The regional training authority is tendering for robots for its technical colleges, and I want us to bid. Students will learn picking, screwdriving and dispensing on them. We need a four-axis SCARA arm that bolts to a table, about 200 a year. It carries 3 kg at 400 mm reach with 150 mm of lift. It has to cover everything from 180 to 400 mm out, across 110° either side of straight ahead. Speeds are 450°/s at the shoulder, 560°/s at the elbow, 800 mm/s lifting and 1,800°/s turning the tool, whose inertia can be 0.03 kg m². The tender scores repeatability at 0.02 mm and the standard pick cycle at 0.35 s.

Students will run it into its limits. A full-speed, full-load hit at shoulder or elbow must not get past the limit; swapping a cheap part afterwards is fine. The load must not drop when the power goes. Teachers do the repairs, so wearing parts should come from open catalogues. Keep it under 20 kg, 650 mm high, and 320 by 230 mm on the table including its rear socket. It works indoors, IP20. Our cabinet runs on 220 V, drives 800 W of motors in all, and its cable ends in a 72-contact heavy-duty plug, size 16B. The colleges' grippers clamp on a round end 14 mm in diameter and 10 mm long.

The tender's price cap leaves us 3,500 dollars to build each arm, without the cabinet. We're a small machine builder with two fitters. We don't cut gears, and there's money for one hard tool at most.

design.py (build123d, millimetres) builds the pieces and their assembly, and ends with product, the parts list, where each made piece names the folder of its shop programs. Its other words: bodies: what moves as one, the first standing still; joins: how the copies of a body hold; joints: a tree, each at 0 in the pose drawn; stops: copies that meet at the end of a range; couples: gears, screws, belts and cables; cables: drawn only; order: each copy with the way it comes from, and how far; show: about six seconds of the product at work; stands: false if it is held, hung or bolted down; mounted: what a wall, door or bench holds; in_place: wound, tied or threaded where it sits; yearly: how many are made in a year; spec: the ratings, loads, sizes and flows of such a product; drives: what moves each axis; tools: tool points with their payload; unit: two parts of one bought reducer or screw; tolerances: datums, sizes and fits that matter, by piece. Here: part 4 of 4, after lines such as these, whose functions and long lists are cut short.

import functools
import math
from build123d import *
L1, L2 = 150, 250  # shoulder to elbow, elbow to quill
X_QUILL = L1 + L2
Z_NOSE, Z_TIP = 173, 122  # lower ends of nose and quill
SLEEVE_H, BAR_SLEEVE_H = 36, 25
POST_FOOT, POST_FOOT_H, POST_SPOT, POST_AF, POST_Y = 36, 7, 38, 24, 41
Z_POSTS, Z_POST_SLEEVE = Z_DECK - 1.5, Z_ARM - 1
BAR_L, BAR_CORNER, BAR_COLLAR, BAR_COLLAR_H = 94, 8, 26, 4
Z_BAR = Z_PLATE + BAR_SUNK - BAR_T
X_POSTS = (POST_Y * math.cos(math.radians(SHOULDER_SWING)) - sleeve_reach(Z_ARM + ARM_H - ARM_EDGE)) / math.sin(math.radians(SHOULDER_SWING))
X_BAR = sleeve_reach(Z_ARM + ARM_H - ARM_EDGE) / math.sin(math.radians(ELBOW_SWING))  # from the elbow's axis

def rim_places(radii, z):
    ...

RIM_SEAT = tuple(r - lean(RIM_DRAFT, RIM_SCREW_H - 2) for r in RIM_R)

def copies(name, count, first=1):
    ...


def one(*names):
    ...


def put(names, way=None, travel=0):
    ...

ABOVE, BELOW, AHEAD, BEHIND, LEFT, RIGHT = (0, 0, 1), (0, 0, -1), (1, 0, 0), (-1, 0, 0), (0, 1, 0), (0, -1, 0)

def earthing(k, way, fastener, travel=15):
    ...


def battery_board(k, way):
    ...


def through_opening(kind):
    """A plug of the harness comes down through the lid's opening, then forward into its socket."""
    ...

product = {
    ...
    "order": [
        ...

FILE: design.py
        {"group": "cage", "steps": [put(["Stop bridge-1"]), put(["Buffer-1"], ABOVE, 5), put(copies("Stop rod", 2), ABOVE, 15), put(copies("Rod screw", 2), BELOW, 45)]},
        put(["@cage"], ABOVE, 185), put(copies("Bridge screw", 2), ABOVE, 240),
        put(["Stop collar-1"], ABOVE, 65), put(["Collar screw-1"], LEFT, 30), put(["Quill circlip-1"], ABOVE, 50),
        {"group": "stop head", "steps": [put(["Stop head-1"]), put(["Buffer-2"], BELOW, 5)]},
        put(["@stop head"], ABOVE, 15), put(copies("Stop head screw", 2), ABOVE, 20),
        put(["Motor plug-3", "Encoder plug-3", "Brake plug-1"], RIGHT, 8), put(["Motor plug-4", "Encoder plug-4", "Brake plug-2"], LEFT, 8),
        put(["Cover-1"], ABOVE, 275),
        *[put([copy], (place * Location((0, 0, 1))).position - place.position, 15) for copy, place in zip(copies("Rim screw", 6), rim_places(RIM_SEAT, 0))],
        # the conduit's harness: base end first
        put(one("Gland", "Gland insert"), ABOVE, 15),
        {"group": "gland plate", "steps": [put(["Gland plate-1"]), put(["Gland-2", "Gland insert-2"], ABOVE, 20)]},
        put(["@gland plate"], ABOVE, 20), put(copies("Top screw", 3), ABOVE, 15),
        through_opening("power"), through_opening("signal"), put(["Lid-1"], ABOVE, 10), put(copies("Lid screw", 3), ABOVE, 15),
        put(copies("Buffer post", 2), ABOVE, 35), put(copies("Buffer sleeve", 2), ABOVE, 40),
        put(one("Motor plug", "Encoder plug"), BEHIND, 110), *earthing(3, BELOW, "Earth screw-1", 160),
        battery_board(1, AHEAD),
        {"group": "rear panel", "steps": [put(["Rear panel-1"]), put(copies("Panel nut", 5), AHEAD, 5), put(copies("Standoff", 4) + ["Earth stud-1"], BEHIND, 15), put(["Bonding screw-1"], BEHIND, 15),
                                          put(one("Connector housing", "Connector seal", "Connector insert") + copies("Connector lever", 2), BEHIND, 15), put(copies("Connector screw", 4), BEHIND, 55),
                                          *earthing(1, AHEAD, "Earth nut-1"), put(["@battery board 1"], AHEAD, 10), put(copies("Board screw", 4), AHEAD, 25)]},
        put(["@rear panel"], BEHIND, 40), put(copies("Panel screw", 4), BEHIND, 15),
        put(["Bottom plate-1"], BELOW, 10), put(copies("Bottom screw", 4), BELOW, 15),
        put(copies("Table bolt", 2), ABOVE, 35),
    ],
    "show": [
        {"move": {"shoulder": -45, "elbow": -70, "roll": 115, "lift": 25}, "seconds": 1.1},
        {"move": {"lift": -105}, "seconds": 0.5},
        {"move": {"lift": 25}, "seconds": 0.5},
        {"move": {"shoulder": 30, "elbow": 85, "roll": -250}, "seconds": 1.5},
        {"move": {"lift": -105}, "seconds": 0.5},
        {"move": {"roll": -70}, "seconds": 0.4},
        {"move": {"lift": 25}, "seconds": 0.5},
        {"move": {"shoulder": 0, "elbow": 0, "roll": 0, "lift": 0}, "seconds": 1},
    ],
    "stands": False,
    "mounted": ["Base-1"] + copies("Table bolt", 2),
    "spec": {"grams": 18000, "volts": 220, "watts": 800, "ip": 20,
             "loads": [*[{"on": "Quill-1", "newtons": 110, "way": list(way), "at": [X_QUILL, 0, Z_TIP]} for way in (ABOVE, BELOW)], {"joint": "lift", "newtons": 330},
                       {"joint": "shoulder", "newton_metres": 98}, {"joint": "elbow", "newton_metres": 56},
                       {"on": "Buffer post-2", "newtons": 17000, "way": [-0.8, -0.6, 0], "at": [X_POSTS, POST_Y, Z_POST_SLEEVE + SLEEVE_H / 2]},
                       {"on": "Buffer bar-1", "newtons": 10500, "way": [0.6, -0.8, 0], "at": [L1 + X_BAR, 0, Z_BAR - BAR_COLLAR_H - BAR_SLEEVE_H / 2]}]},
}
